**Kick-off: hydrogen fuel cell heavy-lift multicopter**

Contractors who wash facades, winch tools and carry goods onto roofs want one aircraft for all three jobs, and for long inspection flights between them. They order small fleets. We plan 40 aircraft a year. It is a premium product: reliability and payload come before price.

Targets:
- Payload 60 kg. The load kits exist: four M8 screws on 254 x 272 mm, and a box up to 700 long, 500 wide and 250 mm high that must clear the ground.
- Empty mass 40 kg.
- 3 hours in the air without load.
- At least 5 minutes of hover with full load, landing reserve untouched.
- 15 m/s with full load.
- If the gas supply fails at 120 m with full load, it still lands under power.
- Touchdown at 0.5 m/s with full load, without damage.
- Take-off from a pad 3.5 m square, measured over the turning rotors.
- Two people load it, without tools, into a van bay 2.4 m long and 1.2 m wide.
- Made ready for its next flight on site, without tools.
- Outdoor use in rain, -40 to 50 °C.
- Leaked or relieved hydrogen must leave upwards and never collect inside. The crew can stop everything at the aircraft and by radio.
- It carries the customers' camera (105 x 68 x 74 mm, 306 g), held steady, looking from level to straight down and to both sides.

We are a small aircraft builder with our own assembly hall, test stand and electronics bench. Around us are the usual suppliers: foundries, moulders, composite shops, machinists, sheet and tube shops, printing bureaus, cable makers, platers and painters.

## Design

## What 60 kg does to the numbers

The parts add up to about 46 kg, and the cables to 2. With the load that is 108 kg, or 1,060 N: 265 N a rotor in hover. The cases that size the parts are:

- **Full thrust:** about 460 N a rotor at 2,400 rpm, 1.7 times the loaded weight (estimate, to be tested).
- **Hard landing:** 12 g, so 108 x 9.81 x 12 / 4 = 3.2 kN a leg.
- **Loaded hover:** about 13.4 kW. Unloaded hover takes about 4.1 kW.

## Main choices

| Choice | Taken | Alternative | Why it loses |
|---|---|---|---|
| Rotors | Four, 1,372 mm across | Four pairs, one above the other | Survives a motor failure, but four more motors, controllers and blade sets add at least 4 x 2.3 = 9 kg; unloaded hover then takes 4.1 x (57 / 48)^1.5 = 5.3 kW, and the stacks give 4.3. Needed only over people |
| Power at full load | Two 2.25 kW stacks plus batteries | Stacks alone | 13.4 / 2.15 kW means seven; five more at 2.9 kg with converter and fans add 15 kg |
| Second tank bay | 600 Wh lift battery | Second cylinder | Leaves 2 x 333 - 300 = 366 Wh above reserve: 2.4 minutes at full load |
| Transport | Folding arms | Arms that come off | Every trip would break and remake the power plugs |

The second cylinder remains an option for long flights without load.

## Rotors inside 3.5 m

The rotors stand 1,670 x 1,782 mm apart, so the longer side over the blades is 1,782 + 1,372 = 3,154 mm.

Each propeller sits directly on an outrunner motor, with no gearbox. Loaded hover needs 15 N·m against 17 rated; top speed needs 26 against 35 peak.

The blades cannot flap, so at 15 m/s with full load the shaft sees about 63 N·m, reversing every turn (estimate). A 17 mm shaft bored 10 has a section modulus of 425 mm³, which gives 148 MPa; 42CrMo4 at 30 HRC takes that, as it endures about 450 smooth and about half under the pressed-on cap. The bore lets rain run out. The two 6003 bearings are 40 mm apart and carry 63 / 0.040 = 1.6 kN each. Against a rating near 6 kN that is roughly 500 hours of fully loaded flight at speed, before thrust is counted.

## Arms that pass each other

Front arms fold back and rear arms fold forward. With upright hinges both tubes on a side would end on the same line. The hinges therefore lean 10°: turning about a pin 35 mm beside the arm's axis, a rear pod rises (851 x sin 133° + 35 x (1 + cos 47°)) x sin 10° = 118 mm, and a front pod drops as much. Where the tubes pass, their axes are 78 mm apart, for 50 mm tubes.

Full thrust puts 460 x 0.851 = 391 N·m on the hinge. A 10 mm steel pin and a ball lock pin share it. The carbon tube, 50 x 47, sees 460 x 0.751 = 345 N·m where it leaves its socket; over 2,690 mm³ that is 128 MPa.

The power leads cross the hinge laced flat, edge on to its axis, so that they bend to 30 mm. Folding draws 95 mm of lead out of the tube, where waves store 110.

## A box between the arms

Two 2 mm decks, 60 mm apart, take each arm's moment through two dowels a deck, 965 mm from the rotor: 460 x 0.965 / 0.062 = 7.2 kN of push and pull. Bearing on the sheet is 3,600 / (6 x 2) = 300 MPa, above the 275 at which 6061-T6 yields and below the 500 of 7075-T6. Flanged webs close the decks to a box against the twist of a hard yaw.

Four payload posts screw into the root blocks on the kits' pattern. At 12 g a post pulls 15 x 9.81 x 12 = 1.8 kN, or 58 MPa in the 6.2 mm relief behind its M8 thread. Their feet are 294 mm above the ground.

## Gas, air and current

The 6.8 litre cylinder at 35 MPa lies on top. Its relief pipe blows straight up through the hood, so the recoil presses the cylinder into its cradle. A sensor sits under the crown, and a leak shuts the cylinder at its neck.

The stacks hang in the belly. Four fans pull 0.27 m³/s down through them; warmed by 15 K, that air removes 0.27 x 1.1 x 1.0 x 15 = 4.5 kW. The filter slides out through a rear hatch.

Stacks and batteries feed one 18-cell bus through a fused main switch. The button under the tail and the radio each have their own stop lead to it.

## Camera

Three bought direct-drive motors turn pan, roll and tilt on rubber dampers. The camera's centre is 10 mm off the tilt axis: 0.3 x 9.81 x 0.010 = 0.03 N·m. The roll motor has more to hold: the 95 g tilt motor sits 52 mm beside its axis, which makes 0.05 N·m, and less than 0.1 with the arms. Each motor is rated 0.15.

## Materials and processes at 40 a year

No volume here pays for injection moulds or press dies.

| Pieces | Material | Process | What it asks of the shape |
|---|---|---|---|
| Decks | 7075-T6 | Laser, holes finished in a jig | Flat, rounded windows |
| Webs, stack brackets, battery tray, gimbal hanger | 5052-H32 | Laser, bent | Open bends |
| Root blocks, tongues, hubs | 7075-T6 | Milled | Round roots |
| Motor mounts, leg beams, leg sockets | 6061-T6, the mounts 7075-T6 | Milled | Pockets with cutter radii |
| Motor bases, rotor caps | 6061-T6 | Turned, milled | Bores from few chuckings |
| Shafts, hinge pins, pivot bushes | 42CrMo4 | Turned | Round profiles |
| Leg frames | 6061-T6 tube | Bent in T4, then aged to T6 | 80 mm bend radius |
| Covers, belly | ASA | Vacuum formed, routed | Draft, open on one side |
| Clamps, cradles, gimbal arms, bus tray | PA12 | Powder printed | Even walls |
| Arm tubes, blades | Carbon fibre | Bought | Standard sections |

Motor kits, stacks, converters, batteries, cylinder, valves and avionics are also bought; the gas control board is our own.

## Assembly and service

Root blocks, beams and webs go on the lower deck, then busbars and avionics. Converters, posts and the stack module hang below before the upper deck closes the box. Landing gear, belly, filter, crossbars, gimbal and hulls follow, then the arms, each with its propeller fitted last. Batteries, cylinder and top covers come last. Four thumb screws and three light plugs free the hood for filling and charging. For the change to the second cylinder, eight more free vent band and rear cover, and four the straps.

## Check against the brief

| Target | Verdict |
|---|---|
| 60 kg payload | Thrust margin 1.7 by estimate, 1.55 at 50 °C; to be tested |
| Load kits | Met: M8 pattern as given; a 250 mm box clears the ground by 44 mm, and its 700 x 500 fits between crossbars 816 and skids 560 apart |
| 40 kg empty | Missed: about 48 kg with cables, before stop rod and air duct |
| 3 h unloaded | Missed: (2.65 + 0.97 kWh) / 4.1 kW = 0.9 h; about 1.4 h with the second cylinder |
| 5 min at full load | 966 Wh / (13.4 - 4.3 kW) = 6.4 min; to be tested |
| 15 m/s loaded | To be tested |
| Landing without gas | 300 Wh / 13.4 kW = 80 s; 120 m at 3 m/s takes 40 s; to be tested |
| 0.5 m/s touchdown | Legs estimated elastic to 0.7 m/s; to be tested |
| 3.5 m pad | Met: 3.15 m |
| Van bay, no tools | Met as modelled: about 1.95 x 0.87 m folded, 24 kg a person. With a fixed stop rod it would reach from 0.70 m ahead of the middle to 1.57 m behind it: 2.27 m |
| Ready for the next flight without tools | Met for refilling, recharging and the change to the second cylinder: thumb screws hold hood, vent band, rear cover and straps, where socket screws would call for a key |
| Rain, -40 to 50 °C | To be tested; in deep cold, stacks and batteries must be warmed before starting |
| Hydrogen outlet, two stops | Radio stop and top outlets provided. Missed at the tail button, which lies between blades 1,782 - 1,372 = 410 mm apart: it must move to a rod ending behind them, 835 + 686 + 50 = 1,571 mm from the middle, and how the tail, a 2 mm deck there, carries that rod has to be worked out. Missed at the stacks, where leaked and purged gas leaves downwards with the fans' air; that air and the purge pipes must be led out at the top by a duct. The air now leaves through 0.03 m², but between fans and load a duct would have 0.048 x 0.25 = 0.012, so belly, fans and the filter's way out must be laid out anew; gas escape to be tested |
| Camera view | Angles reached: 30° up, 90° down, 120° to each side. The nose radar watches for obstacles alone: a second one on the front crossbar would start 7 mm behind the zoom lens's axis and block about half its view straight down. As it is, the crossbar begins 39° behind that axis, and a load 700 mm long and 250 high 22°. Steadiness to be tested |
| Cost | Not costed |

**Weak spots.** Losing one rotor brings the aircraft down. It must therefore fly only over ground closed to people, as under any hanging load; the manual must say so, and so must lettering on both sides of the hull. Over people it would need the four pairs, and more stacks to lift them. Full payload is a battery flight that hydrogen only helps. Above 0.7 m/s the legs bend and must be changed. The motor mount's fatigue margin is thin by estimate and needs an endurance run. It is milled from 7075-T6, with a fatigue strength of about 160 MPa; 6061-T6 would have 97.

The stop rod, the air duct and the lettering are not yet in the model that follows. No aircraft should be delivered before they are in and the open tests are passed. Would you accept at least 48 kg empty, flights only over closed ground and, instead of 3 hours unloaded, 0.9 at best, or 1.4 with the second cylinder?

design.py (build123d, millimetres) builds the pieces and their assembly, and ends with product, the parts list, where each made piece names the folder of its shop programs. Its other words: bodies: what moves as one, the first standing still; joins: how the copies of a body hold; joints: a tree, each at 0 in the pose drawn; stops: copies that meet at the end of a range; cables: drawn only; order: each copy with the way it comes from, and how far; show: about six seconds of the product at work; carries: the load of its use; yearly: how many are made in a year; spec: the ratings, loads, sizes and flows of such a product; drives: what moves each axis; tools: tool points with their payload; balances: it walks, flies, swims or balances. Part 1 of 5:

FILE: design.py
"""Hydrogen fuel cell heavy-lift quadcopter. Nose toward -x, origin on the floor under the middle of the rotors."""
import functools
import math

from build123d import *


# ---------------------------------------------------------------- layout
ARM_Z, ROTOR_X, ROTOR_Y = 585, 835, 891
REACH, ARM_ANGLE = math.hypot(ROTOR_X, ROTOR_Y), math.degrees(math.atan2(ROTOR_Y, ROTOR_X))
CORNERS = [(-1, -1), (-1, 1), (1, -1), (1, 1)]  # front left, front right, rear left, rear right
SPINS = [1, -1, -1, 1]  # counterclockwise from above is 1; neighbours turn opposite ways
BLADE_ANGLES = [141, 32, 36, 143]
PITCH = {3: 0.5, 4: 0.7, 5: 0.8, 6: 1, 8: 1.25}  # ISO metric coarse
CLEAR = {3: 3.4, 4: 4.5, 5: 5.5, 6: 6.6, 8: 9}  # ISO 273 medium
CLINCH_HOLE, SMALL_CLINCH_HOLE, INSERT_HOLE, LEAD_IN = 5.4, 4.2, 5, 0.5

# ---------------------------------------------------------------- motor mount and pod: x outward from the rotor's axis, z from the arm's axis
TUBE_D, TUBE_BORE, TUBE_LENGTH, TUBE_END = 50, 47, 775, -58
MOUNT_D, MOUNT_WIDTH, MOUNT_BORE = 56, 55, 50.15
PLATFORM_UNDER, PLATFORM_TOP, PLATFORM_START, PLATFORM_END, MOUNT_SHOULDER = 23, 30, -65, 30, -53
MOUNT_RIB, MOUNT_RIB_ROOT_R, MOUNT_POCKET_R, MOUNT_CABLE_D = 3, 12, 12, 36
# The rotor's moment passes under the gap between platform and clamp in two square cheeks, which blend into the clamp's wall.
MOUNT_CHEEK_START, MOUNT_CHEEK_TOP, MOUNT_CHEEK_BLEND, MOUNT_GAP_R = -75, 16, 5, 7.4
EAR_Y, EAR_TOP, EAR_END, EAR_ROOT_R, CLAMP_SLIT, NOTCH_R = 10, 60, -146, 10.5, 4, 5.4
MOUNT_SIDE = [(-122, -30), (MOUNT_SHOULDER, -30), (MOUNT_SHOULDER, 0, MOUNT_RIB_ROOT_R), (PLATFORM_END, 19), (PLATFORM_END, PLATFORM_TOP), (PLATFORM_START, PLATFORM_TOP),
              (PLATFORM_START, MOUNT_CHEEK_TOP, MOUNT_GAP_R), (-80, MOUNT_CHEEK_TOP, MOUNT_GAP_R), (-80, 50), (-90, EAR_TOP), (-102, EAR_TOP), (-102, 38, NOTCH_R),
              (-122, 38, NOTCH_R), (-122, EAR_TOP), (EAR_END, EAR_TOP, 4), (EAR_END, 26), (-134, 26, NOTCH_R)]
CLAMP_SCREWS, MOUNT_BOLT_X = [(-130, 42), (-94, 42)], -105
# For transport a latch on the clamp's ear drops into a notch of the rotor cap; in flight it lies on the inner clamp screw, pressed by an O-ring
LATCH_AT, LATCH_THICK, LATCH_HALF, LATCH_EYE, LATCH_RING, LATCH_SCREW = (-90, 53), 3, 4, (5, 12), (5, 2.5), (9, 4, 5, 6)  # the screw's head, and lengths of shoulder and thread
LATCH_NOSE, LATCH_TAB, CAP_NOTCH = (23, 32, 39), 43, 3.3  # the nose's reach, underside and top, from the pivot
MOTOR_SCREWS = [(x, y) for x in (-18, 18) for y in (-18, 18)]
POD_WALL, POD_TOP, POD_KNEE, POD_FLOOR, POD_RIM, POD_SOLE = 1.4, 37, 24, -37, (144, 144, 71), (116, 60, 14)
POD_SCREWS = [(x, y) for x in (-30, 30) for y in (-52, 52)]
POD_GAP = [(-80, 8), (-62, 8), (-46, 37), (-46, 40), (-80, 40)]
POD_SLOT, POD_SLOT_AT, POD_VENT, POD_VENTS = (20, 8), (46, 22), (44, 4), [(0, -8), (0, -22)]
LAMP_HOUSE, LAMP_HALF = [(48, -39), (64, -39), (77, -16), (78, 4), (72, 20), (48, 20)], 24
LENS_HALF, LENS_Z, LENS_WALL, LAMP_X, LAMP = 19, (-36, 12), 1.5, 54, (6, 24, 18)
# Fins under and over the controller, 0.027 m2 in the rotor's wash, shed the 65 W of loaded hover with a rise of 45 K.
ESC_X, ESC_HALF, ESC_HEIGHT, ESC_FINS, ESC_TOP_FINS = (-34, 50), 22, 23, (-20, 36, 19, -46), (-16, 34, range(-20, 5, 4), 14)
ESC_SCREWS = [(x, y) for x in (-26, 42) for y in (-15, 15)]

# ---------------------------------------------------------------- motor, hub and blades; profiles are (radius, z, chamfer)
MOTOR_D, BEARING_Z = 146, (27, 67)
BEARING_BORE, BEARING_D, BEARING_WIDTH = 17, 35, 10  # 6003-2RS
SPIGOT_D, SPIGOT_FLOOR, LIP_D, TOWER_D = 40, 26.9, 31, 40
BASE_FLANGE, STATOR_Z, STATOR_D, STATOR_TEETH = (POD_TOP, 41), (47, 72), 136, 36
TOOTH, YOKE, SPIDER, WINDING = (12, 4.5), 3, (3, 2, 4), (56.5, 66, 4)  # iron 570 g, copper 390 g; hub, rim and spokes of the aluminium spider 115 g
RING_Z, RING_BORE, MAGNET_BORE, MAGNETS, MAGNET_WIDTH = (42, 83), 142, 137.2, 42, 8.5
CAP_UNDER, CAP_BOSS_Z, CAP_WEB_Z, CAP_TOP, CAP_BOSS_D, CAP_RECESS_D, NOSE_D = 77, 82, 88.5, 92, 54, 137, 22
CAP_BORE = BEARING_BORE - 0.03  # pressed on the shaft
BASE_PROFILE = [(BEARING_D / 2, 27.2, LEAD_IN), (SPIGOT_D / 2 - 0.02, 27.2, LEAD_IN), (SPIGOT_D / 2 - 0.02, PLATFORM_TOP), (32, PLATFORM_TOP, LEAD_IN), (32, BASE_FLANGE[0]),
                (MOTOR_D / 2, BASE_FLANGE[0], LEAD_IN), (MOTOR_D / 2, BASE_FLANGE[1], LEAD_IN), (21.5, BASE_FLANGE[1]), (21.5, STATOR_Z[0]), (TOWER_D / 2 - 0.03, STATOR_Z[0]),
                (TOWER_D / 2 - 0.03, 79.5, LEAD_IN), (LIP_D / 2, 79.5), (LIP_D / 2, CAP_UNDER), (BEARING_D / 2, CAP_UNDER)]
CAP_PROFILE = [(CAP_BORE / 2, CAP_UNDER), (RING_BORE / 2 - 0.03, CAP_UNDER, LEAD_IN), (RING_BORE / 2 - 0.03, RING_Z[1]), (MOTOR_D / 2, RING_Z[1]), (MOTOR_D / 2, 86), (71.5, 89.5),
               (68, CAP_TOP), (CAP_BORE / 2, CAP_TOP, LEAD_IN)]
BASE_WINDOWS, CAP_WINDOWS, WINDOW_R, SPOKES = (34, 69, 8), (29, 64, 8), 4.5, 6  # inner and outer radius, spoke
SHAFT_END, SHAFT_SHOULDER, SHAFT_HEAD, SHAFT_THREAD, SHAFT_RELIEF, SHAFT_HOLE = 18, 28, (22, 96), (16, 1.5), (13.7, 25.5), 10  # bored through, so that rain runs out
SHAFT_PROFILE = [(0, SHAFT_END), (SHAFT_THREAD[0] / 2, SHAFT_END, 1), (SHAFT_THREAD[0] / 2, SHAFT_RELIEF[1]), (SHAFT_RELIEF[0] / 2, SHAFT_RELIEF[1]),
                 (SHAFT_RELIEF[0] / 2, SHAFT_SHOULDER), (BEARING_BORE / 2, SHAFT_SHOULDER, LEAD_IN), (BEARING_BORE / 2, CAP_TOP),
                 (SHAFT_HEAD[0] / 2 - 0.02, CAP_TOP), (SHAFT_HEAD[0] / 2 - 0.02, SHAFT_HEAD[1], LEAD_IN), (0, SHAFT_HEAD[1])]
INNER_SPACER, OUTER_SPACER = (17.1, 21, BEARING_Z[1] - BEARING_Z[0] - BEARING_WIDTH), (32, 34.9, BEARING_Z[1] - BEARING_Z[0] - BEARING_WIDTH)
PIVOT_X, HUB_WIDTH, HUB_SEAT, HUB_TOP, HUB_PLATE, HUB_BLOCK, HUB_CHANNEL = 46, 36, 103.9, 118, 5, 30.9, (11, 108)
HUB_SCREWS = [(x, y) for x in (-18, 18) for y in (-11, 11)]
HUB_POCKET, HUB_POCKET_X = (14, 9), 21
FRICTION_RING, RING_RECESS = (14, 3), (21, 101.6)  # an O-ring, squeezed a fifth, presses washers and blade against the hub plate
# The blade has 0.1 of play between the washers and 0.15 on its bush, so that the washers take the flap moment and the bush only the pull.
PIVOT_BUSH, BLADE_WASHER, ROOT_D, ROOT_THICK, BLADE_FOLD = (8.2, 11.85, HUB_TOP - RING_RECESS[1]), (12.3, 30, 1), 30, 12, 90
BLADE_Z = HUB_TOP - BLADE_WASHER[2] - ROOT_THICK / 2
WASHER_Z = (BLADE_Z - ROOT_THICK / 2 - BLADE_WASHER[2], BLADE_Z + ROOT_THICK / 2)
# Rows of a blade: distance from the pivot, chord, thickness, pitch, rise and sweep.
BLADE_ROWS = [(18, 26, 10, 0, 0, 0), (34, 32, 11, 3, 0, 0), (62, 58, 10.5, 12, 0, 0), (100, 90, 10, 18, 0, 0), (150, 104, 9.5, 20, 1, 0), (240, 98, 8.5, 17.5, 2, 0),
              (340, 84, 7, 14, 3, 0), (445, 68, 5.5, 11.5, 2, 0), (540, 54, 4.2, 9.5, -2, 2), (605, 42, 3.2, 8.5, -9, 6), (640, 22, 1.8, 8, -18, 12)]
# A rotor gives 265 N at 1850 rpm and 15 N m (loaded hover), and 460 N at top speed and 26 N m: 1.75 times the loaded weight, 1.55 times at 50 C.
TOP_RPM = 2400

# ---------------------------------------------------------------- folding arms: x outward from the line of the two pins
TONGUE_FLOOR, TONGUE_END, TONGUE_D, TONGUE_FLATS, TONGUE_BORE = 18, 100, 54, 53, 50.2
RIVET_X, RIVET_HOLE, RIVET = 60, 4.1, (4, 8, 1.3, 5.6, 3)  # one from each side backs the tube's bond and leaves the bore free; shank, head and its height, tail and its length
LUG_SLOT, LUG_SLOT_Y, LUG_WEB = 18, 17, 2  # between the two bushes of a pin, down to a web that joins their lugs
LUG_ROOT_R, FORK_ROOT_R, FORK_STEP = 2, 5, 1  # the roots that carry an arm's moment are round; the step blunts the rounds where they stand past the fork
HINGE_R = REACH + TUBE_END - TUBE_LENGTH - TONGUE_FLOOR
FOLD, LEANS, PIVOT_SIDES = 133, [-10, 10, -10, 10], [1, -1, -1, 1]  # front arms fold back and down, rear arms forward and up
PIN_Y, PIN_D, BUSH_D, BUSH_FLANGE, LUG_R, LUG_HALF, HINGE_CABLE_D, CABLE_EDGE = 35, 10, 12, 18, 12, 19, 28, 1.5
FORK_BACK, FORK_FLOOR, FORK_R, FORK_GAP, FORK_HALF = -17, -12.1, 11.5, 20.05, 29
ROOT_END, ROOT_HALF, ROOT_WALL, ROOT_BRIDGE, ROOT_POCKET_R = -192, 24, 2.5, (-177, -14), 5.5
ROOT_BOSSES, ROOT_BOSS_Y, DOWEL, DOWEL_DEPTH, DOWEL_HOLE = (-158, -114, -70), 18.5, (6, 12), 9, 6.05
ROOT_SCREWS, ROOT_DOWELS = ([(x, side * ROOT_BOSS_Y) for x in xs for side in (-1, 1)] for xs in (ROOT_BOSSES[::2], ROOT_BOSSES[1:2]))
ROOT_WINDOW, POST_X, CLIP_SCREWS = (26, 28, 8), -184, [(-3, -14), (-3, 14)]
PIN_PROFILE = [(0, -62), (4.98, -62, LEAD_IN), (4.98, -59.2), (4, -59.2), (4, -58.1), (4.98, -58.1, 0.3), (4.98, 0), (7.5, 0), (7.5, 3, LEAD_IN), (0, 3)]
LOCK_LENGTH, LOCK_NOSE, LOCK_HANDLE, LOCK_TRAVEL, STOW_SPLAY, COLLAR = 69, 6, (44, 11, 9), 72, 4, (100, 145, 53)
HINGE_RING, CABLE_LINER = (18, 1.4), (19, 7, 3)  # two O-rings, squeezed a quarter, brake the fold by about 3 N m; the liner's bore, length and round
LEAD_BUSH, LEAD_SLOT = (32, 5), (16.2, 6.2)  # its flange, and the slot that grips the three leads
CLIP_AT, CLIP_WIDTH, CLIP_WALL, CLIP_MOUTH, CLIP_BACK, CLIP_FOOT = (500, 385), 24, 1, 15.5, 31, (22, 40, 12)  # along the rear and the front arm
CLIP_LIP, CLIP_REACH, CLIP_RELIEF = 7, (20, 16), 5.5  # the clip opens 5 a side for the tube and holds a folded arm to 1 g

# ---------------------------------------------------------------- frame
DECK, DECK_GAP = 2, 60
DECK_EDGE = 0.3  # outline and windows are chamfered on both sides, for hands and leads
DECK_LOW, DECK_HIGH = ARM_Z - DECK_GAP // 2, ARM_Z + DECK_GAP // 2
DECK_UNDER, DECK_TOP = DECK_LOW - DECK, DECK_HIGH + DECK
LOBE_R, LOBE_HALF, DECK_ROUND, WINDOW_ROUND = 312, 27, 4, 10
LOWER_NOSE, LOWER_TAIL = [(-600, 48), (-505, 134), (-424, 165)], [(424, 170), (510, 160), (575, 110)]
LOWER_LEG_LOBE, LOWER_WAIST = [(424, 195), (396, 238), (372, 238), (346, 214), (346, 192), (250, 192)], [(-42, 204), (-30, 222), (-10, 222), (2, 204)]
UPPER_NOSE, UPPER_TAIL, UPPER_WAIST, UPPER_GUSSET, WAIST_ROUND = (-444, 110), (432, 110), 162, 228, 40
CENTRE_WINDOW, BUS_SEAT = 188, 18  # round, as the twist of a yaw would crack a corner; the strip under the bus tray
# The right half of each window; one that begins on the centre line is a single window across it.
LOWER_WINDOWS = [[(-570, 0), (-570, 48), (-510, 102), (-510, 0)], [(-494, 34), (-494, 108), (-442, 120), (-442, 34)], [(-426, 12), (-426, 120), (-346, 166), (-346, 12)],
                 [(-328, 12), (-328, 168), (-264, 168), (-240, 144), (-240, 12)], [(-222, 12), (-222, 146), (-148, 74, WAIST_ROUND), (-148, 12)],
                 [(-80, 152), (-102, 175), (102, 175), (80, 152)], [(148, 12), (148, 74, WAIST_ROUND), (219, 143), (219, 12)],
                 [(237, 8), (237, 120), (285, 168), (408, 164), (408, 8), (325, 8), (325, 35, 6), (309, 35, 6), (309, 8)], [(424, 0), (424, 146), (546, 114), (546, 0)]]
UPPER_WINDOWS = [[(-420, 0), (-420, 100), (-404, 164), (-246, 164), (-152, 72, WAIST_ROUND), (-152, 0)], [(152, 0), (152, 72, WAIST_ROUND), (246, 164), (360, 164), (360, 0)],
                 [(374, 0), (374, 44), (408, 44), (408, 0)]]
DRIP_SHIELD, DRIP_SHIELD_X = (226, 100, 0.5), 256  # over the avionics supply and the gas control board
PILLARS = [(x, side * y) for x, y in ((-62, 101), (62, 101), (-102, 62), (102, 62), (-434, 60), (416, 56)) for side in (-1, 1)]
# Four flanged webs join the root blocks and close the decks to a box: with one diagonal at 460 N and the other at 60, the upper deck buckles only at twice the load.
# A web's thickness, its inner face from the centre, and half the length of its flanges
CROSS_WEB, SIDE_WEB, WEB_HALF, WEB_FLANGE, WEB_NUT = (1.5, 130, 92), (1, 132, 80), 27, 14, 8
CROSS_WEB_SCREWS, SIDE_WEB_SCREWS, WEB_BOLTS, SIDE_WEB_END = (-84, -28, 28, 84), (-72, 0, 72), [(-136, -18), (-136, 18)], -126
WEB_EDGE = (0.2, 50)  # the chamfer round each end of a side web, and how far it runs back
WEB_GROMMET, TRUNK_AT, WEB_WINDOW, CROSS_WEB_WINDOWS, SIDE_WEB_WINDOWS = (12, 16, 19, 1.5), (32, 601), 32, (-68, 68), (-54, 0, 54)
# The cross webs run on to the leg beams and carry a leg's 3.2 kN into the root block. Pockets from both sides leave the beam a web between its chords.
BEAM_X, BEAM_Y, BEAM_THICK, BEAM_CHORD, BEAM_WEB, BEAM_R = (212, 420), 180, 10, 3, 1.2, 5.5
BEAM_SCREWS, SOCKET_SCREWS, BEAM_POCKET, BEAM_BOSS, TAB_END = (219, 280, 345), (374, 410), (226, 404), (10, 15.5), 228
TAB_SCREWS = [(BEAM_SCREWS[0], -10), (BEAM_SCREWS[0], 10)]
BAY_WALL, BAY_WALL_X, BAY_WALL_TOP, BAY_SCREWS = 1.5, (233, 532), 652, [(312, ARM_Z), (412, ARM_Z)]
LEAD_CLIP, LEAD_CLIP_WAY, LEAD_CLIP_Y, LEAD_CLIP_XS = (12, 26, 22), (22, 5, 17), 155, (-112, 112, 245)  # under the lower deck; the way's sizes and depth
POST_D, POST_LENGTH, POST_STUD, POST_BAR_Z, POST_BORE = 14, 259, 15, -208, (6.8, 75)  # the feet stand 26 below the belly, so that a flat load lies 48 under the fans and leaves them 30000 mm2
BUFFER = (13.5, 20, 20)  # on the rear posts, against the stack brackets, which would sway
POST_PROFILE = [(0, -POST_LENGTH), (POST_D / 2, -POST_LENGTH, LEAD_IN), (POST_D / 2, 0, 0.3), (3.1, 0), (3.1, 2.5), (4, 2.5), (4, POST_STUD, 0.8), (0, POST_STUD)]

# ---------------------------------------------------------------- landing gear
LEG_D, LEG_WALL, LEG_BEND, LEG_TOP, SKID_CORNER = 28, 1.5, 80, (369, 209, 547), (452, 300, 20)
SOCKET_D, SOCKET_BORE, SOCKET_DEPTH, SOCKET_FLANGE, SOCKET_BOLT, SOCKET_STAY = 33, 28.2, 47, 6, 26, 21
SLEEVE_D, SLEEVE_BORE, SKID_RING_X, SKID_RING, CUFF_END = 40, 27, 312, (27, 39, 14), 355
BAR_D, BAR_WALL, BAR_Z, BAR_END = 16, 1, (265, 232), 34
TEE_D, TEE_LENGTH, TEE_STUB, TEE_SLIT, TEE_WEB, TEE_SCREWS = 36, 50, (23, 58), 1.6, 7, [(25, -17), (25, 17)]
BAR_BOLT, SADDLE_HALF, SADDLE_GAP = (46, 0), 12, 16.2

# ---------------------------------------------------------------- hydrogen and power
CYLINDER_D, CYLINDER_Y, CYLINDER_Z, BARREL_X, DOME, NECK = 157, 83, 702, (10, 394), 58, (34, 83)  # 6.8 L
CRADLE_WIDTH, CRADLE_HALF, CRADLE_HEIGHT, CRADLE_FLOOR, CRADLE_SCREW_Y, STRAP_SCREW_Y = 24, 184, 40, 3.5, 140, 174
# Sponge under the straps, in the saddles and on the lugs lets a cylinder vary and swell by 3 across and 5 along.
STRAP, STRAP_WIDTH, LINER, LINER_SQUEEZE, STRAP_WASHER, DOME_LUG = 0.5, 22, 6, 2, (14, 3), (46, 7, 26)
REGULATOR_D, REGULATOR_LENGTH, HAND_VALVE_X, COIL_X, COIL, RELIEF_X, RELIEF, SENSOR = 38, 70, -18, -44, (22, 46), -63, (14, 28), (12, 30)  # M18 x 1.5 neck
# Bore, diameter and length of the pipes that are screwed into relief ports and purge valves, with sealant; the ports' depth, and the thread's length and pitch
VENT_PIPE, PURGE_PIPE, PIPE_PORT, PIPE_THREAD, PIPE_PITCH = (7, 10, 74), (5, 8, 108), 10, 13, 1
VENT_CROWN, VENT_GROMMET, VENT_CAP = (790.9, (-0.12, 0.13, 1)), (9.6, 16, 20, 1.2), (5, 1.5)  # height and normal of the hood where a vent pipe passes
BATTERY, BATTERY_X, LIGHT_SHEET = (150, 80, 80), -BEAM_SCREWS[2], 1
# The right saddles hold the cylinder, the left ones the lift battery, bonded into two collars. For long flights without load a second cylinder takes its place
LIFT_WALL, LIFT_STOP, LIFT_PLAY, LIFT_WINDOW = 1.6, 2, 0.5, (32, 68)  # a collar's walls and end stop, the glue gap round the battery, and the window for its socket
LIFT_BATTERY = (BARREL_X[1] - BARREL_X[0] - 2 * LIFT_STOP, 52, BATTERY[2])
OUTLET, HOSE_TEE = (13, 14, 8), (14, 14, 23, 6)  # a regulator's push-in outlet for 8 mm tube: diameter, length and bore; the tee's diameter, middle, legs and bore
PARKING_SOCKET, PARKING_AT = (24, 14, 10), (-35, -108)  # for the second cylinder's two plugs
# A power socket's length, width, height and place up the unit, and its pins' diameter, length and offset. Plus is the lower pin everywhere
BATTERY_SOCKET, BATTERY_PIN, STACK_SOCKET, STACK_PIN, PLUG_LENGTH = (10, 20, 40, 52), (9, 8, 10), (8, 16, 30, 22), (6, 7, 7.5), 20
TRAY, TRAY_HALF, TRAY_LIP = 1.2, 188, (24, 10)  # spans from leg beam to leg beam on their own screws; the lips' height at the packs and at the ends
TRAY_WINDOWS = [[(-62, 8), (62, 8), (62, 70), (-62, 70)], [(-62, 86), (-16, 86), (-10, 168), (-62, 168)], [(16, 86), (62, 86), (62, 168), (10, 168)]]
HOLDER_SCREW_Y, HOLDER_WIDTH, PAD, PAD_SQUEEZE = BATTERY[1] + 13, 30, 6, 2
BATTERY_PAD = ((-14, -68), (14, -68), (14, 68), (-14, 68))
BATTERY_HALF = BATTERY[1] + (PAD - PAD_SQUEEZE) / 2  # a second pad stands between the packs
STACK, STACK_X, STACK_Z, STACK_SCREWS, PORT = (120, 250, 98), (0, 124), 402, [(-40, 72), (40, 72)], (30, 30)
AIR_FACE, STACK_SOCKET_Y, VALVE_PORT = (92, 110), 70, (22, 7)  # length and half width of a stack's air channels; a valve's port, from its axis and its seat
FILTER_THICK, FILTER_FRAME, FILTER_RIM, FILTER_HALF, FILTER_TAB, FILTER_SCREWS = 6, 1.5, 4, 115, (18, 14), [(-54, -20), (-54, 20)]
RAIL_HEIGHT, RAIL_PLAY, RAIL_LIP, RAIL_MOUTH, RAIL_SCREWS = 3.6, 0.4, 3, (12, 4), [(-40, -120), (-40, 120)]
BRACKET, BRACKET_X, BRACKET_LOW, BRACKET_FLANGE, BRACKET_SCREWS = 1.2, (-56, 180), STACK_Z + 62, 19, [(x, 113) for x in (-44, 62, 168)]
FAN, FAN_THICK, FAN_Y, FAN_HOLES, DUCT_HEIGHT = 120, 38, 62, 105, 21  # 120 mm fan frame
FAN_SCREWS = [(side * way * FAN_HOLES / 2, side * FAN_Y + way * FAN_HOLES / 2) for side in (-1, 1) for way in (-1, 1)]
GUARD_Z, GUARD_HALF, GUARD_HEIGHT, GUARD_RINGS = STACK_Z - DUCT_HEIGHT - FAN_THICK - LIGHT_SHEET, 125, 24, [(22, 33), (34.5, 45.5), (47, 58)]
GUARD_EDGE = 0.2  # the chamfer of the windows, ends and skirts, from below
CONVERTER, CONVERTER_AT, CONVERTER_SCREWS = (130, 80, 40), (-285, 70), [(x, y) for x in (-52, 54) for y in (-30, 30)]
# The bars lie end to end across the middle, plus on the left, so that no lead crosses a bare bar. Places on a bar are given from the centre line.
BUSBAR, BUSBAR_Y, INSULATOR, INSULATOR_YS, FEED_Y, TERMINALS = (14, 92, 5), 52, (14, 14), (29, 91), 15, (42, 54, 66, 78)
LUG_AXIS, FEED_LUG, ARM_SOCKET, ARM_PLUG, PLUG_PIN = 7, (14, 2.5, 14, 38), (10, 2, 12, 30), (11, 20), (6, 12)  # palm's width and thickness, barrel's diameter and reach
BUS_BOX, BUS_WALL, BUS_LID, BUS_SCREWS, CAN_HUB = (30, 220), 1.2, 10, [(0, -105), (0, 105)], (24, 44, 9)
BUS_SPLIT = BUS_WALL + INSULATOR[1] + BUSBAR[2] + LUG_AXIS
# Boxes on the spine of the lower deck: x, length, width, height.
UNITS = {"Main switch": (-172, 64, 52, 36), "Flight controller": (-262, 62, 44, 18), "RTK receiver": (-342, 56, 40, 14), "Radio": (-412, 54, 44, 18),
         "Avionics supply": (176, 60, 44, 18)}
BOARD, BOARD_X, BOARD_POST, BOARD_HOLES = (100, 64, 1.6), 272, 8, [(x, y) for x in (-45, 45) for y in (-27, 27)]
BOARD_PLUGS = {"supply": (-42, 0), "serial": (41, 0), "cylinder valve 1": (-28, 25), "cylinder valve 2": (-14, 25), "purge valve 1": (-28, -25), "purge valve 2": (-14, -25),
               "pressure 1": (6, 25), "pressure 2": (6, -25), "leak": (24, -25)}
ANTENNA, PATCH, LEAK_SENSOR = (44, 12), (60, 16, 6), (20, 30, 12)  # satellite antennas on top of batteries and cylinders, radio antennas in the belly's cheeks
FUSE_HUB, LIGHT_SOCKET, LIGHT_SOCKET_X = (48, 40, 14), (20, 30, 10), -545
BUTTON_AT, BUTTON_D, BUTTON_LENGTH = (636, 60), 16, 18  # under the tail, clear of the rotors
NOSE_RADAR, NOSE_RADAR_X, NOSE_RADAR_SCREWS, NOSE_LEAD = (38, 90, 52), -581, [(0, -34), (0, 34)], (-590, 8)

# ---------------------------------------------------------------- gimbal: sizes from the point where its three axes meet
GIMBAL_AT, GIMBAL_MOTOR, GIMBAL_BORE, GIMBAL_SCREWS = (-472, 0, 372), (42, 26), 10, [(0, -13), (0, 13)]
GIMBAL_SHEET, PLATE_Z, PLATE_SIZE, DAMPER, DAMPERS = 2, 125, 76, (13, 16), [(x, y) for x in (-27, 27) for y in (-29, 29)]
HANGER_WEB, HANGER_LIP, HANGER_SCREWS = -46, -10, [(-24, -22), (-24, 22)]
ARM_PAD, ROLL_FACE, TILT_FACE, CAMERA, CAMERA_X, CRADLE_SIDE = 6, 92, 65, (105, 68, 74), -10, 5
CAMERA_SCREWS, CAMERA_LENSES = [(0, -16), (0, 0)], [(11, -12, 28), (-16, 12, 16), (8, 18, 16)]
GROMMET, MOTOR_LEAD = (10, 14, 17, 1.5), (-15, 0)  # bore, groove, lip and its thickness; where a gimbal motor has its lead
PAN, ROLL, TILT = (-120, 120), (-40, 40), (-90, 30)

# ---------------------------------------------------------------- covers
SKIN = 1.2
HULL_LEAN, HULL_ROUND, HULL_TOP, BRIM, FOOT_ROUND = 8, 8, 720, 12, 3
# Rows of a cover: foot x and z, crown x and z, half width of the crown, half width and drop of the shoulder, half width of the foot.
HOOD_ROWS = [(-450, 520, -634, 530, 70, 166, 46, 202), (-430, 535, -622, 604, 80, 177, 42, 207), (-405, 550, -568, 660, 84, 183, 45, 214),
             (-370, 565, -486, 704, 85, 188, 44, 221), (-320, 585, -388, 740, 88, 197, 43, 228), (-245, 605, -280, 770, 92, 206, 42, 233),
             (-160, 620, -170, 791, 96, 212, 42, 237), (-60, 630, -60, 803, 98, 215, 44, 239), (60, 635, 60, 808, 100, 213, 46, 238),
             (190, 635, 190, 809, 100, 206, 46, 235)]
BAND_ROWS = [(20, 620, 20, 801, 96, 194, 44, 219), (110, 620, 110, 803, 96, 189, 45, 219), (190, 620, 190, 805, 96, 181, 45, 220),
             (290, 620, 290, 804, 96, 179, 45, 220)]
TAIL_ROWS = [(60, 620, 60, 809, 100, 186, 46, 223), (190, 620, 190, 809, 100, 186, 46, 223), (310, 620, 320, 808, 99, 185, 46, 223),
             (395, 620, 424, 800, 96, 182, 44, 222), (455, 618, 520, 766, 96, 180, 38, 221), (505, 614, 608, 729, 98, 180, 30, 219),
             (535, 608, 668, 688, 100, 182, 24, 217), (556, 598, 692, 622, 100, 182, 24, 215)]
HOOD_ROUND, TAIL_ROUND = 0.5, 0.3  # the share of each facet that the creases round off
# The hood's parting line rises from the nose; the tail's is level.
LEDGE = [(-610, 566), (-545, 577), (-422, 619), (-334, 645), (-226, 669), (-108, 684), (20, 687)]
TAIL_LEDGE = 662
# Half outlines of the flanges, from the middle of the nose or tail.
NOSE_PLAN = [(-648, 0), (-644, 55), (-632, 111), (-612, 152), (-571, 184), (-500, 205), (-400, 219), (-300, 230), (-200, 237), (-100, 241),
             (0, 242), (100, 241), (230, 239)]
TAIL_PLAN = [(697, 0), (697, 55), (693, 110), (680, 158), (653, 191), (580, 209), (500, 216), (400, 222), (300, 224), (200, 224), (100, 224),
             (0, 224), (-120, 224)]
HOOD_END = [(112, 260), (114, 232, 9), (152, 215), (146, 190, 60), (134, 107, 60), (128, 0, 60)]
BAND_START, BAND_END = 78, [(124, 240), (124, 203, 9), (186, 190), (250, 171, 2), (196, 104, 20), (186, 0, 60)]
TAIL_START = [(127, 240), (127, 212), (180, 200, 60), (246, 175, 10.5), (182, 107, 20), (172, 0, 60)]
CHEEK_EDGE = [(-101, 545), (-28, 601), (52, 652), (108, 684)]
ARM_NOTCH = [(-306, 540), (-306, 612), (-288, 630), (-150, 630), (-134, 614), (-134, 540)]
LEG_ARCH = [(-452, 540), (-452, 558), (-424, 574), (-344, 574), (-330, 560), (-330, 540)]
ARM_BAY = [(134, 540), (134, 610), (150, 626), (226, 626), (258, 652), (528, 652), (538, 640), (538, 540)]
FLANK_START, NOTCH_ROUND = -74, 9
FRONT_FLOOR_WINDOW = [(-522, 48), (-452, 48), (-452, 192), (-124, 192), (-124, 180), (280, 180)]
REAR_FLOOR_WINDOW = [(-130, 172), (108, 172), (120, 188), (538, 188)]
FRONT_HULL_SCREWS, REAR_HULL_SCREWS = [(-490, 122), (-106, 192)], [(-45, 183), (85, 183), (556, 80)]
HOOD_SCREWS, BAND_SCREWS, COVER_SCREWS, SCREW_INSET = (-476, 36), (100,), (160, 400, 640), 4.4  # all thumb screws, for filling, charging and the second cylinder
SEAL, SEAL_THICK = ((-72, -90), (-54, -90), (64, -7), (40, -7)), 20  # squeezed by a third; x, and down from the tail's parting line
VENT_LENGTH, VENT_WIDTH, VENT_FIRST, VENT_STEP, VENT_COUNT, VENT_LEAN = 88, 5, (270, 201, 703), (13, 12.5), 4, 15
STRIP_WIDTH, STRIP_HEIGHT, NOSE_STRIP_END, SIDE_STRIP_X = 8, 13, -490, (-462, 24)
# A slot runs over each side light; its place is given in from the rim and up from the flange. Three bridges hold the flange
EYE_SLOT, EYE_SLOT_AT, EYE_SLOT_X, EYE_SLOTS, EYE_BRIDGE, EYE_LEAN = 6, (18, 19), (-446, 30), 4, 6, 15
# The belly's side profile, and three points on each facet of its right side.
BELLY_TOP, BELLY_FLOOR, BELLY_STEP, BELLY_ROUND, BELLY_COVE = 549, 338, 320, 6, 4
BELLY_PROFILE = [(-447, BELLY_TOP), (-235, BELLY_STEP), (-76, BELLY_STEP), (-72, BELLY_FLOOR), (338, BELLY_FLOOR), (342, 380), (596, BELLY_TOP)]
BELLY_SHOULDER = [(0, 199, 495), (0, 202, BELLY_TOP), (100, 199, 495)]  # leans out, for draft
BELLY_SIDE = [(0, 157, BELLY_STEP), (0, 199, 495), (100, 157, BELLY_STEP)]
BELLY_CHEEK = [(-447, 104, BELLY_TOP), (-312, 200, BELLY_TOP), (-235, 146, BELLY_STEP)]
BELLY_QUARTER = [(170, 201, BELLY_TOP), (372, 161, BELLY_TOP), (200, 160, BELLY_FLOOR)]
LOUVRE_FIRST, LOUVRE_LEAN, LOUVRE_PITCH, LOUVRE_COUNT = (-194, 44), 45, 13, 8
LOUVRE_LENGTH, LOUVRE_WIDTH, LOUVRE_STEP, LOUVRE_ROWS = 43, 5, 47, (0, 0, 2, 4)  # how many each row lacks at the cheek
GILL_FIRST, GILL_STEP, GILL_LENGTH, GILL_LEAN, GILL_COUNT = (178, 22), (6, 16), 34, 37, 6  # the louvres of the cheek, along it and down from its front corner
BELLY_RIM, BELLY_LOBES, LOBE_OUT = [(-452, 107), (-311, 207), (166, 207), (601, 121)], (46, 291, 340), 6  # a lobe on each side of the rim
LIGHT_LEADS, FIN_LEAD = [(-500, -1), (-450, -1), (-450, 1)], (-281, 533)  # where leads pass
HATCH_OPENING, HATCH_ROUND, HATCH, HATCH_SCREWS = [(365, 116.5), (469, 116.5)], 8.5, ((8, 121), (170, 121)), [(18, 70), (162, 70)]  # for the filter; in plan, and up the rear slope
INTAKE = [(-414, 84), (-262, 118)]
GRILLE, GRILLE_THICK, GRILLE_SCREWS = [(18, 99), (302, 137)], 1.5, [(32, 90), (288, 126)]  # down the slope and across it
GRILLE_SLOTS, GRILLE_SLOT = range(49, 262, 13), 10
GRILLE_RIB, GRILLE_RIBS = (5, 228, 2), (268, 294)
FIN, FIN_Y, FIN_PAD, FIN_SCREWS = [(-342, 584), (-318, 586), (-256, 532), (-258, 500), (-338, 560)], (210, 222), (-298, -264, 524, 542), (-290, -272)
FIN_POCKET, FIN_WALL = [(-338, 581), (-319, 583), (-277, 546), (-314, 546), (-335, 562)], 2.5
FIN_STRIP, FIN_STRIP_THICK = ((-334, 576), (-322, 580), (-264, 522), (-266, 513)), 2


# ================================================================ features that many pieces share
STANDING = (Align.CENTER, Align.CENTER, Align.MIN)


def outline(points, plane=Plane.XY, radius=0):
    """A polygon with rounded corners; a third number gives a corner a radius of its own."""
    radii = [p[2] if len(p) > 2 else radius for p in points]
    with BuildSketch(plane) as sketch:
        Polygon(*[p[:2] for p in points], align=None)
        for size in sorted(set(radii) - {0}):
            corners = sketch.vertices()
            fillet([corners.sort_by_distance((*p[:2], 0))[0] for p, r in zip(points, radii) if r == size], size)
    return sketch.sketch


def rounded_box(length, width, radius, plane=Plane.XY, spots=((0, 0),)):
    with BuildSketch(plane) as sketch:
        with Locations(*spots):
            RectangleRounded(length, width, radius)
    return sketch.sketch


def slots(spots, length, width, plane=Plane.XY, angle=0):
    with BuildSketch(plane) as sketch:
        with Locations(*spots):
            SlotOverall(length, width, rotation=angle)
    return sketch.sketch


def mirrored(half):
    """A whole outline, or a whole set of holes, from the half with y > 0."""
    return list(half) + [(p[0], -p[1], *p[2:]) for p in half[::-1]]


def chamfered(profile):
    """The corners of a turned profile, with its chamfers."""
    points = []
    for before, (r, z, *size), after in zip([profile[-1], *profile], profile, [*profile[1:], profile[0]]):
        ways = [(Vector(*p[:2]) - Vector(r, z)).normalized() for p in (before, after)]
        points += [(r + way.X * size[0], z + way.Y * size[0]) for way in ways] if size else [(r, z)]
    return points


def turned(profile):
    return outline(chamfered(profile), Plane.XZ)


def sleeve_profile(bore, d, length, edge=0.3):
    return [(bore / 2, 0, edge), (d / 2, 0, edge), (d / 2, length, edge), (bore / 2, length, edge)]


def block(x0, x1, y0, y1, z0, z1, mode=Mode.ADD):
    with Locations((min(x0, x1), min(y0, y1), min(z0, z1))):
        Box(abs(x1 - x0), abs(y1 - y0), abs(z1 - z0), align=Align.MIN, mode=mode)


def boss(d, start, end, spots=((0, 0),), plane=Plane.XY, mode=Mode.ADD):
    with Locations(*[plane.location * Pos(u, v, min(start, end)) for u, v in spots]):
        Cylinder(d / 2, abs(end - start), align=STANDING, mode=mode)


def hole(d, start, end, spots=((0, 0),), plane=Plane.XY):
    boss(d, start, end, spots, plane, Mode.SUBTRACT)


def blind_thread(size, start, end, spots=((0, 0),), plane=Plane.XY):
    """Tapped from start to end, and drilled three pitches deeper."""
    hole(size, start, end, spots, plane)
    hole(round(size - PITCH[size], 1), start, end + math.copysign(3 * PITCH[size], end - start), spots, plane)


def lead_in(d, mouth, way, spots=((0, 0),), plane=Plane.XY, size=LEAD_IN):
    """The chamfer of a hole that goes in the direction way from its mouth."""
    with Locations(*[plane.location * Location((u, v, mouth), (90 - 90 * way, 0, 0)) for u, v in spots]):
        Cone(d / 2 + size, d / 2 - size, 2 * size, align=STANDING, mode=Mode.SUBTRACT)


def sectors(inner, outer, spoke, count, radius, plane=Plane.XY):
    """The windows between the spokes of a wheel."""
    with BuildSketch(plane) as sketch:
        Circle(outer)
        Circle(inner, mode=Mode.SUBTRACT)
        with PolarLocations(outer, count):
            Rectangle(2 * outer - inner, spoke, mode=Mode.SUBTRACT)
        if radius:
            fillet(sketch.vertices(), radius)
    return sketch.sketch


def sheet_section(points, thickness, plane):
    """A bent strip: points run along one face with the metal on their left; each corner has its inside radius as a third number."""
    ways = [(Vector(*b[:2]) - Vector(*a[:2])).normalized() for a, b in zip(points, points[1:])]
    near, far = [], []
    for point, before, after in zip(points, [ways[0], *ways], [*ways, ways[-1]]):
        mitre = Vector(0, 0, thickness).cross(before + after) / (1 + before.dot(after))
        left = before.cross(after).Z > 0
        near.append((*point[:2], *[r + thickness * left for r in point[2:]]))
        far.append((point[0] + mitre.X, point[1] + mitre.Y, *[r + thickness * (not left) for r in point[2:]]))
    return outline(near + far[::-1], plane)


@functools.cache
def make_sleeve(bore, d, length, edge=0.3):
    with BuildPart() as sleeve:
        revolve(turned(sleeve_profile(bore, d, length, edge)), Axis.Z)
    return sleeve.part


@functools.cache
def make_tube(bore, d, length):
    with BuildPart() as tube:
        boss(d, 0, length)
        hole(bore, 0, length)
    return tube.part


# ================================================================ drives
def make_motor_mount():
    with BuildPart() as mount:
        with BuildSketch(Plane.YZ.offset(EAR_END)) as clamp:
            Circle(MOUNT_D / 2)
            Rectangle(2 * EAR_Y, EAR_TOP, align=(Align.CENTER, Align.MIN))
            fillet([v for v in clamp.vertices() if 0 < v.Y < MOUNT_D / 2], EAR_ROOT_R)
        extrude(amount=PLATFORM_END - EAR_END)
        block(MOUNT_CHEEK_START, PLATFORM_END, -MOUNT_D, MOUNT_D, -5, PLATFORM_TOP)
        fillet(mount.edges().filter_by(GeomType.CIRCLE).filter_by_position(Axis.X, MOUNT_CHEEK_START - 1, MOUNT_CHEEK_START + 1), MOUNT_CHEEK_BLEND)
        extrude(outline(MOUNT_SIDE, Plane.XZ), MOUNT_WIDTH / 2, both=True, mode=Mode.INTERSECT)
        half = MOUNT_WIDTH / 2 - MOUNT_RIB
        extrude(outline(mirrored([(MOUNT_SHOULDER, half, MOUNT_POCKET_R), (PLATFORM_END, half)]), Plane.XY.offset(PLATFORM_UNDER)), -MOUNT_D, mode=Mode.SUBTRACT)
        hole(MOUNT_BORE, EAR_END, TUBE_END, plane=Plane.YZ)
        hole(MOUNT_CABLE_D, TUBE_END, MOUNT_SHOULDER + MOUNT_POCKET_R, plane=Plane.YZ)
        block(EAR_END, PLATFORM_START - NOTCH_R, -CLAMP_SLIT / 2, CLAMP_SLIT / 2, 0, EAR_TOP, Mode.SUBTRACT)
        hole(CLEAR[5], 0, EAR_Y, CLAMP_SCREWS, Plane.XZ)
        hole(5, 0, -EAR_Y, CLAMP_SCREWS, Plane.XZ)
        hole(4, 0, EAR_Y, [LATCH_AT], Plane.XZ)
        hole(CLEAR[4], -MOUNT_D, MOUNT_D, [(MOUNT_BOLT_X, 0)], Plane.XZ)
        hole(SPIGOT_D, SPIGOT_FLOOR, PLATFORM_TOP)
        lead_in(SPIGOT_D, PLATFORM_TOP, -1)
        hole(LIP_D, PLATFORM_UNDER, PLATFORM_TOP)
        hole(CLEAR[6], PLATFORM_UNDER, PLATFORM_TOP, MOTOR_SCREWS)
    return mount.part

def make_rotor_latch():
    """As it stands when it is in the notch."""
    (reach, under, top), half = LATCH_NOSE, LATCH_HALF
    with BuildPart() as latch:
        extrude(outline([(-half, 0), (half, 0), (half, under, 3), (reach, under), (reach, top, 2), (half, top, 1.5), (half, LATCH_TAB, 2), (-half, LATCH_TAB, 2)]), LATCH_THICK)
        boss(LATCH_EYE[1], 0, LATCH_THICK)
        hole(LATCH_EYE[0], 0, LATCH_THICK)
    return latch.part


def cap_notches():
    """Planes on the floor of each notch, with x pointing out of it: two on each side, for left and right arms."""
    inner_end = Pos(LATCH_AT[0] + LATCH_NOSE[0], -EAR_Y - LATCH_THICK / 2, LATCH_AT[1] + LATCH_NOSE[1]) * Rot(0, 0, 180)
    return [Plane(Rot(0, 0, turn + splay) * inner_end) for turn in (90, 270) for splay in (-STOW_SPLAY, STOW_SPLAY)]


def make_motor_base():
    with BuildPart() as base:
        revolve(turned(BASE_PROFILE), Axis.Z)
        extrude(sectors(*BASE_WINDOWS, SPOKES, WINDOW_R, Plane.XY.offset(BASE_FLANGE[0])), BASE_FLANGE[1] - BASE_FLANGE[0], mode=Mode.SUBTRACT)
        hole(6, PLATFORM_TOP, BASE_FLANGE[1], MOTOR_SCREWS)
        hole(3, *BASE_FLANGE, POD_SCREWS)
    return base.part


def make_rotor_cap():
    with BuildPart() as cap:
        revolve(turned(CAP_PROFILE), Axis.Z)
        for inner, floor in ((NOSE_D, CAP_BOSS_Z), (CAP_BOSS_D, CAP_WEB_Z)):
            with BuildSketch(Plane.XY.offset(CAP_UNDER)):
                Circle(CAP_RECESS_D / 2)
                Circle(inner / 2, mode=Mode.SUBTRACT)
            extrude(amount=floor - CAP_UNDER, mode=Mode.SUBTRACT)
        extrude(sectors(*CAP_WINDOWS, SPOKES, WINDOW_R, Plane.XY.offset(CAP_WEB_Z)), CAP_TOP - CAP_WEB_Z, mode=Mode.SUBTRACT)
        for plane in cap_notches():
            extrude(slots([(5, 0)], 10 + CAP_NOTCH, CAP_NOTCH, plane), CAP_TOP - plane.origin.Z, mode=Mode.SUBTRACT)
        hole(5, CAP_BOSS_Z, CAP_TOP, HUB_SCREWS)
    return cap.part


def make_motor_shaft():
    with BuildPart() as shaft:
        revolve(turned(SHAFT_PROFILE), Axis.Z)
        hole(SHAFT_HOLE, SHAFT_END, SHAFT_HEAD[1])
    return shaft.part


def make_stator():
    """A thin laminated ring on an aluminium spider."""
    (z0, z1), (depth, width), (hub, rim, spoke), (inner, outer, ends) = STATOR_Z, TOOTH, SPIDER, WINDING
    root = STATOR_D / 2 - depth
    with BuildPart() as stator:
        with BuildSketch(Plane.XY.offset(z0)):
            Circle(root)
            with PolarLocations(root + depth / 2 - 0.1, STATOR_TEETH):
                Rectangle(depth, width)
            Circle(TOWER_D / 2, mode=Mode.SUBTRACT)
        extrude(amount=z1 - z0)
        extrude(sectors(TOWER_D / 2 + hub, root - YOKE - rim, spoke, SPOKES, 0, Plane.XY.offset(z0)), z1 - z0, mode=Mode.SUBTRACT)
        revolve(outline([(inner, z0 - ends), (outer, z0 - ends), (outer, z1 + ends), (inner, z1 + ends)], Plane.XZ, 3), Axis.Z)
    return stator.part


def make_magnet_ring():
    with BuildPart() as ring:
        boss(MOTOR_D, *RING_Z)
        hole(RING_BORE, *RING_Z)
        with BuildSketch(Plane.XY.offset(STATOR_Z[0])):
            with PolarLocations((MAGNET_BORE + RING_BORE) / 4 + 0.1, MAGNETS):
                Rectangle((RING_BORE - MAGNET_BORE) / 2 + 0.2, MAGNET_WIDTH)
        extrude(amount=STATOR_Z[1] - STATOR_Z[0])
    return ring.part


def make_hub():
    with BuildPart() as hub:
        extrude(slots([(0, 0)], 2 * PIVOT_X + HUB_WIDTH, HUB_WIDTH, Plane.XY.offset(CAP_TOP)), HUB_SEAT - CAP_TOP)
        block(-HUB_BLOCK, HUB_BLOCK, -HUB_WIDTH / 2, HUB_WIDTH / 2, HUB_SEAT, HUB_TOP)
        block(-HUB_CHANNEL[0], HUB_CHANNEL[0], -HUB_WIDTH, HUB_WIDTH, HUB_CHANNEL[1], HUB_TOP, Mode.SUBTRACT)
        hole(SHAFT_HEAD[0], CAP_TOP, HUB_CHANNEL[1])
        lead_in(SHAFT_HEAD[0], CAP_TOP, 1)
        hole(CLEAR[5], CAP_TOP, HUB_TOP, HUB_SCREWS)
        extrude(slots([(-HUB_POCKET_X, 0), (HUB_POCKET_X, 0)], *HUB_POCKET, Plane.XY.offset(CAP_TOP)), HUB_TOP - CAP_TOP, mode=Mode.SUBTRACT)
        hole(8, CAP_TOP, HUB_SEAT, [(-PIVOT_X, 0), (PIVOT_X, 0)])
        hole(*RING_RECESS, HUB_SEAT, [(-PIVOT_X, 0), (PIVOT_X, 0)])
    return hub.part


def make_hub_plate():
    with BuildPart() as plate:
        extrude(slots([(0, 0)], 2 * PIVOT_X + HUB_WIDTH, HUB_WIDTH), HUB_PLATE)
        hole(18, 0, HUB_PLATE)
        hole(CLEAR[5], 0, HUB_PLATE, HUB_SCREWS)
        hole(PIVOT_BUSH[0] + 0.2, 0, HUB_PLATE, [(-PIVOT_X, 0), (PIVOT_X, 0)])
    return plate.part


def aerofoil(span, chord, thickness, pitch, rise, sweep):
    """A cambered section whose leading edge points to +y."""
    plane = Plane((span, -sweep, rise), x_dir=(0, math.cos(math.radians(pitch)), math.sin(math.radians(pitch))), z_dir=(1, 0, 0))
    turns, taper = [k * math.pi / 6 for k in range(12)], 0.55 * min(1, (span - BLADE_ROWS[0][0]) / 80)
    points = [(chord / 2 * math.cos(t), thickness / 2 * math.sin(t) * (1 + taper * math.cos(t)) / (1 + taper / 5) + 0.05 * taper * chord * math.sin(t) ** 2) for t in turns]
    return Face(Wire([Edge.make_spline([plane.from_local_coords(p) for p in points], periodic=True, parameters=list(range(13)))]))


def make_blade(spin):
    with BuildPart() as blade:
        loft([aerofoil(*row) for row in BLADE_ROWS])
        boss(ROOT_D, -ROOT_THICK / 2, ROOT_THICK / 2)
        block(0, 24, -ROOT_D / 2, ROOT_D / 2, -ROOT_THICK / 2, ROOT_THICK / 2)
        hole(12, -ROOT_THICK, ROOT_THICK)
        if spin < 0:
            mirror(about=Plane.XZ, mode=Mode.REPLACE)
    return blade.part


def pod_body(wall):
    rings = [(POD_RIM, POD_TOP + wall), (POD_RIM, POD_KNEE), (POD_SOLE, POD_FLOOR + wall)]
    with BuildPart() as body:
        loft([rounded_box(length - 2.3 * wall, width - 2.3 * wall, radius - 1.15 * wall, Plane.XY.offset(z)) for (length, width, radius), z in rings], ruled=True)
    return body.part


def lamp_house(grow):
    with BuildSketch(Plane.XZ) as profile:
        Polygon(*LAMP_HOUSE, align=None)
        if grow:
            offset(amount=grow, kind=Kind.INTERSECTION)
    return profile.sketch


def make_pod_cover():
    outside, inside = pod_body(0), pod_body(POD_WALL)
    with BuildPart() as towers:
        boss(10.4, POD_FLOOR, POD_TOP, POD_SCREWS)
        add(pod_body(POD_WALL / 2), mode=Mode.INTERSECT)
        split(bisect_by=Plane.XY.offset(POD_TOP), keep=Keep.BOTTOM)
    with BuildPart() as cover:
        add(outside)
        extrude(lamp_house(0), LAMP_HALF, both=True)
        add(inside, mode=Mode.SUBTRACT)
        extrude(lamp_house(-POD_WALL), LAMP_HALF - POD_WALL, both=True, mode=Mode.SUBTRACT)
        block(LAMP_X - 2, LAMP_X, -LAMP_HALF + 1, LAMP_HALF - 1, POD_FLOOR - 1, -4)
        block(LAMP_X + 9, 80, -LENS_HALF + 4, LENS_HALF - 4, LENS_Z[0] + 4, LENS_Z[1] - 10, Mode.SUBTRACT)
        add(towers.part)
        hole(7.4, POD_FLOOR, POD_TOP - 4, POD_SCREWS)
        hole(CLEAR[3], POD_FLOOR, POD_TOP, POD_SCREWS)
        extrude(slots([(0, MOUNT_D / 2)], 2 * MOUNT_D + 1.5, MOUNT_D + 1.5, Plane.YZ.offset(-44), 90), -40, mode=Mode.SUBTRACT)
        extrude(outline(POD_GAP, Plane.XZ), MOTOR_D, both=True, mode=Mode.SUBTRACT)
        extrude(slots([POD_SLOT_AT], *POD_SLOT, Plane.XZ, 90), MOTOR_D, both=True, mode=Mode.SUBTRACT)
        extrude(slots(POD_VENTS, *POD_VENT, Plane.XZ), MOTOR_D, both=True, mode=Mode.SUBTRACT)
        block(ESC_FINS[0] - 1, ESC_FINS[1] + 1, -ESC_FINS[2] - 1, ESC_FINS[2] + 1, POD_FLOOR, POD_FLOOR + POD_WALL, Mode.SUBTRACT)
        hole(CLEAR[3], POD_FLOOR, POD_FLOOR + POD_WALL, ESC_SCREWS)
    return cover.part


def make_lamp_lens():
    with BuildPart() as lens:
        extrude(lamp_house(LENS_WALL), LENS_HALF, both=True)
        extrude(lamp_house(0), LENS_HALF, both=True, mode=Mode.SUBTRACT)
        block(LAMP_X, 90, -LENS_HALF, LENS_HALF, *LENS_Z, Mode.INTERSECT)
    return lens.part


def make_speed_controller():
    floor, (x0, x1, half, low) = POD_FLOOR + POD_WALL, ESC_FINS
    with BuildPart() as controller:
        extrude(outline(mirrored([(x, ESC_HALF) for x in ESC_X]), Plane.XY.offset(floor), 4), ESC_HEIGHT)
        with Locations(*[((x0 + x1) / 2, y, low) for y in range(1 - half, half, 4)]):
            Box(x1 - x0, 1.6, floor - low, align=STANDING)
        x0, x1, rows, height = ESC_TOP_FINS
        with Locations(*[((x0 + x1) / 2, y, floor + ESC_HEIGHT) for y in rows]):
            Box(x1 - x0, 1.6, height, align=STANDING)
        hole(3, floor, floor + 7, ESC_SCREWS)
    return controller.part


@functools.cache
def make_box(length, width, height, radius=2, tapped=(), size=3):
    """A bought box that stands on z = 0, with tapped holes in its underside."""
    with BuildPart() as box:
        extrude(rounded_box(length, width, radius), height)
        if tapped:
            hole(size, 0, 2.5 * size, tapped)
    return box.part


# ================================================================ folding arms
def fork_plane(lean):
    return Plane(Rot(lean, 0, 0))


def shoulders(half, tip, floor, radius, lean=0):
    """Cuts a half of the hinge to its thickness, from its tip down to a floor with round roots."""
    for side in (-1, 1):
        corners = [(tip, side * half), (floor, side * half, radius), (floor, side * DECK_GAP), (tip, side * DECK_GAP)]
        extrude(outline(corners, fork_plane(lean + 90)), 2 * PIN_Y, both=True, mode=Mode.SUBTRACT)


def make_root_block(lean):
    half, inner, fork = DECK_GAP / 2, ROOT_HALF - ROOT_WALL, fork_plane(lean)
    with BuildPart() as root:
        extrude(outline([(ROOT_END, -half), (FORK_BACK, -half), (FORK_BACK, half), (ROOT_END + 24, half), (ROOT_END, ROOT_BRIDGE[1])], Plane.XZ), ROOT_HALF, both=True)
        rounds = [(FORK_BACK - 2 * FORK_ROOT_R, ROOT_HALF), (FORK_BACK, ROOT_HALF, FORK_ROOT_R), (FORK_BACK, PIN_Y), (FORK_FLOOR, PIN_Y)]
        extrude(outline(mirrored(rounds)), half, both=True)
        with BuildSketch(Plane.XY.offset(-half)) as pocket:
            Polygon(*mirrored([(ROOT_BRIDGE[0], inner), (FORK_BACK - 2, inner)]), align=None)
            with Locations(*ROOT_SCREWS, *ROOT_DOWELS):
                Circle(5.2, mode=Mode.SUBTRACT)
            fillet(pocket.vertices(), ROOT_POCKET_R)
        extrude(amount=DECK_GAP, mode=Mode.SUBTRACT)
        block(ROOT_END, ROOT_BRIDGE[0] + ROOT_POCKET_R, -inner, inner, ROOT_BRIDGE[1], half, Mode.SUBTRACT)
        extrude(rounded_box(*ROOT_WINDOW, Plane.XZ, [(x, 0) for x in ROOT_BOSSES]), ROOT_HALF, both=True, mode=Mode.SUBTRACT)
        extrude(outline(mirrored([(FORK_BACK, PIN_Y + FORK_R), (FORK_R, PIN_Y + FORK_R, FORK_R)]), fork), FORK_HALF, both=True)
        shoulders(FORK_HALF, FORK_R, FORK_BACK - FORK_STEP, FORK_STEP, lean)
        extrude(outline(mirrored([(FORK_FLOOR, 2 * PIN_Y), (2 * FORK_R, 2 * PIN_Y)]), fork), FORK_GAP, both=True, mode=Mode.SUBTRACT)
        hole(HINGE_CABLE_D, FORK_BACK - 4, FORK_FLOOR, plane=Plane.YZ)
        lead_in(HINGE_CABLE_D, FORK_FLOOR, -1, plane=Plane.YZ, size=CABLE_EDGE)
        hole(PIN_D, -FORK_HALF, FORK_HALF, mirrored([(0, PIN_Y)]), fork)
        lead_in(PIN_D, FORK_HALF, -1, mirrored([(0, PIN_Y)]), fork)
        hole(5, -FORK_HALF, FORK_HALF, CLIP_SCREWS, fork)
        for side in (-1, 1):
            blind_thread(5, side * half, side * (half - 11), ROOT_SCREWS)
            hole(DOWEL[0], side * half, side * (half - DOWEL_DEPTH), ROOT_DOWELS)
            hole(DOWEL[0] - 0.3, side * half, side * (half - DOWEL_DEPTH - 1), ROOT_DOWELS)
        hole(8, -half, ROOT_BRIDGE[1], [(POST_X, 0)])
        hole(CLEAR[5], -ROOT_HALF, ROOT_HALF, WEB_BOLTS, Plane.XZ)
    return root.part


def make_tongue():
    with BuildPart() as tongue:
        extrude(slots([(0, 0)], 2 * (PIN_Y + LUG_R), 2 * LUG_R, angle=90), TONGUE_D, both=True)
        with BuildSketch(Plane.YZ.offset(LUG_R)):
            Circle(TONGUE_D / 2)
            Rectangle(TONGUE_FLATS, 2 * TONGUE_D, mode=Mode.INTERSECT)
        extrude(amount=TONGUE_END - LUG_R)
        fillet(tongue.edges(Select.LAST).group_by(Axis.X)[0], LUG_ROOT_R)
        shoulders(LUG_HALF, -LUG_R, LUG_R + LUG_ROOT_R, LUG_ROOT_R)
        with BuildPart(mode=Mode.SUBTRACT) as gaps:
            extrude(slots([(side * (LUG_SLOT_Y + PIN_Y), 0) for side in (-1, 1)], 2 * PIN_Y, LUG_SLOT, Plane.YZ.offset(-LUG_R)), 2 * LUG_R - LUG_WEB)
            fillet(gaps.edges().group_by(Axis.X)[-1], LUG_ROOT_R)
        hole(TONGUE_BORE, TONGUE_FLOOR, TONGUE_END, plane=Plane.YZ)
        lead_in(TONGUE_BORE, TONGUE_END, -1, plane=Plane.YZ)
        hole(HINGE_CABLE_D, -LUG_R, TONGUE_FLOOR, plane=Plane.YZ)
        lead_in(HINGE_CABLE_D, -LUG_R, 1, plane=Plane.YZ, size=CABLE_EDGE)
        hole(RIVET_HOLE, -TONGUE_D, TONGUE_D, [(RIVET_X, 0)], Plane.XZ)
        hole(BUSH_D, -LUG_HALF, LUG_HALF, mirrored([(0, PIN_Y)]))
        for side in (-1, 1):
            lead_in(BUSH_D, side * LUG_HALF, -side, mirrored([(0, PIN_Y)]))
    return tongue.part


def make_arm_tube(lean):
    with BuildPart() as tube:
        boss(TUBE_D, 0, TUBE_LENGTH, plane=Plane.YZ)
        hole(TUBE_BORE, 0, TUBE_LENGTH, plane=Plane.YZ)
        hole(RIVET_HOLE, -TUBE_D, TUBE_D, [(RIVET_X - TONGUE_FLOOR, 0)], fork_plane(lean + 90))
        hole(4.2, -TUBE_D, TUBE_D, [(TUBE_LENGTH - TUBE_END + MOUNT_BOLT_X, 0)], Plane.XZ)
    return tube.part


def make_hinge_pin():
    with BuildPart() as pin:
        revolve(turned(PIN_PROFILE), Axis.Z)
    return pin.part


def make_lock_pin():
    """Its nose draws the holes into line; the free hand takes the arm's weight meanwhile."""
    length, width, height = LOCK_HANDLE
    with BuildPart() as pin:
        revolve(turned([(0, -LOCK_LENGTH), (3, -LOCK_LENGTH), (4.98, LOCK_NOSE - LOCK_LENGTH), (4.98, 0), (7, 0), (7, 4), (3, 8), (3, 19), (0, 19)]), Axis.Z)
        extrude(slots([(0, 0)], length, width, Plane.XY.offset(7)), height)
    return pin.part
